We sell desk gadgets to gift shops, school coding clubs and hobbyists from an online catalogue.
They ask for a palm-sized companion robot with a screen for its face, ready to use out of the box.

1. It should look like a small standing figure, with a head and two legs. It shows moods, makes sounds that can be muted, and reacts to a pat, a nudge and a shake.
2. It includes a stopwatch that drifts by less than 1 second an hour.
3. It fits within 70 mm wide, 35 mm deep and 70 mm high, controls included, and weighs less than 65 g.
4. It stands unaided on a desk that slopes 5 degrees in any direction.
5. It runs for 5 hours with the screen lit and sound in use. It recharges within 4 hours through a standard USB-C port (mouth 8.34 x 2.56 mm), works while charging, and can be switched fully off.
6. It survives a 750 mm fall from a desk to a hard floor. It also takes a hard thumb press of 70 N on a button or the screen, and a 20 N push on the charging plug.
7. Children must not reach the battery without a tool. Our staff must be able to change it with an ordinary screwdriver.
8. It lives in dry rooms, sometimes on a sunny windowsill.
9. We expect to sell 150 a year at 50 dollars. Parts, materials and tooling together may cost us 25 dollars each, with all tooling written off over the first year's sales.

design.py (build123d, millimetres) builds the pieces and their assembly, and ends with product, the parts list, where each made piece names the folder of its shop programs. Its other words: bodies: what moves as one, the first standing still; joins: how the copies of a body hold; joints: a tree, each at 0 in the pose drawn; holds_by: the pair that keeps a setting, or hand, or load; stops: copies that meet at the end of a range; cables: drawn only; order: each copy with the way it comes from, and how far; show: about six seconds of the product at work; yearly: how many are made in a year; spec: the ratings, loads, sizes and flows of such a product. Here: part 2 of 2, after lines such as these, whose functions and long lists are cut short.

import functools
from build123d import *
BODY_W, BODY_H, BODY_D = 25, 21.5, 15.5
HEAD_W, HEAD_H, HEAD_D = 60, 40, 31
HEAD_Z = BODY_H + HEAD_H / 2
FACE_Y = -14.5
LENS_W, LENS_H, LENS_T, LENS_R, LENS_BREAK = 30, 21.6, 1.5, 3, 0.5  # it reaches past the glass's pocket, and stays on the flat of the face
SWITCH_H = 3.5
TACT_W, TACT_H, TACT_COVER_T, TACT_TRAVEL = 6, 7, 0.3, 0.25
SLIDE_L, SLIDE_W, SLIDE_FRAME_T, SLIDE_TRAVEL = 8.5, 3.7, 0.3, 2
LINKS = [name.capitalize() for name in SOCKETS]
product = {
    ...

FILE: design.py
    # The leads are soldered on at the bench, and are laid as their parts go in; that has no step here
    # The switches are soldered on the bench, face down in a flat jig with the wall's three holes; the main board is slid in its screw holes until the socket is flush
    # With its two screws out the cover lifts off, and the cell draws out by its rear edge; behind the main board lie retainer, display and switch board
    "order": [
        {"group": "switches", "steps": [
            {"put": ["Switch board-1"]},
            *[{"put": [f"Button base-{k}", f"Button cover-{k}", f"Button plunger-{k}"], "from": [1, 0, 0], "travel": 10} for k in (1, 2)],
            {"put": ["Slide switch base-1", "Slide switch frame-1", "Slide switch lever-1"], "from": [1, 0, 0], "travel": 10}]},
        {"group": "controller", "steps": [
            {"put": ["Main board-1"]},
            {"put": ["USB socket shell-1", "USB socket tongue-1"], "from": [0, 1, 0], "travel": 10},
            {"put": [f"{name} socket-1" for name in LINKS], "from": [0, 1, 0], "travel": 10}]},
        {"group": "body", "steps": [{"put": ["Body-1"]}, {"put": ["Sounder-1"], "from": [0, 0, 1], "travel": 15}]},
        {"group": "retainer", "steps": [{"put": ["Retainer-1"]}, {"put": ["Foam pad-2", "Foam pad-3"], "from": [0, -1, 0], "travel": 10}]},
        {"group": "cover", "steps": [{"put": ["Rear cover-1"]}, {"put": ["Foam pad-4", "Foam pad-5"], "from": [0, -1, 0], "travel": 20}]},
        {"put": ["Head shell-1"]},
        {"put": ["Lens-1"], "from": [0, -1, 0], "travel": 10},
        {"put": ["Foam pad-1"], "from": [0, 0, -1], "travel": 10},
        {"put": ["@body"], "from": [0, 0, -1], "travel": 10},
        {"put": ["@switches"], "path": [[-6.4, 0, 0], [0, 25, 0]]},
        {"put": ["Switch keeper-1"], "from": [0, 1, 0], "travel": 25},
        {"put": ["Display module-1", "Display glass-1", "Display flex-1"], "from": [0, 1, 0], "travel": 30},
        {"put": ["@retainer"], "from": [0, 1, 0], "travel": 25},
        {"put": ["@controller"], "path": [[2.15, 0, 0], [0, 20, 0]]},
        {"put": ["Board screw-1", "Board screw-2"], "from": [0, 1, 0], "travel": 25},
        {"put": ["Cell-1", "Cell protection-1"], "from": [0, 1, 0], "travel": 25},
        {"put": [f"{name} plug-1" for name in LINKS if name != "Cell"], "from": [0, 1, 0], "travel": 12},
        {"put": ["Cell plug-1"], "from": [0, 1, 0], "travel": 12},
        {"put": ["@cover"], "from": [0, 1, 0], "travel": 20},
        {"put": ["Cover screw-1", "Cover screw-2"], "from": [0, 1, 0], "travel": 30},
    ],
    "show": [
        {"move": {"power": SLIDE_TRAVEL}, "seconds": 0.6},
        {"move": {"power": 0}, "seconds": 0.6},
        {"light": True, "seconds": 0.8},
        {"move": {"front button": TACT_TRAVEL}, "seconds": 0.6},
        {"move": {"front button": 0}, "seconds": 0.6},
        {"move": {"rear button": TACT_TRAVEL}, "seconds": 0.6},
        {"move": {"rear button": 0}, "seconds": 0.6},
        {"move": {"front button": TACT_TRAVEL, "rear button": TACT_TRAVEL}, "seconds": 0.8},
        {"move": {"front button": 0, "rear button": 0}, "seconds": 0.8},
    ],
    # Power and hours are for the display lit and the sounder sounding; the loads are a USB plug's push, and a thumb's hard press on a button and on the screen
    # On soles 8 mm long it stands on a slope of 5 degrees, and tips forward at about 6 and back at about 7
    "spec": {"size": [HEAD_W + TACT_H - SWITCH_H, HEAD_D + LENS_T, BODY_H + HEAD_H], "grams": 48, "volts": 3.7, "watts": 0.2, "run_hours": 5, "drop_mm": 750,
             "loads": [{"on": "USB socket shell-1", "newtons": 20, "way": [1, 0, 0]}, {"on": "Button base-2", "newtons": 70, "way": [-1, 0, 0]},
                       {"on": "Lens-1", "newtons": 70, "way": [0, 1, 0], "at": [0, FACE_Y - LENS_T, HEAD_Z]}]},
}
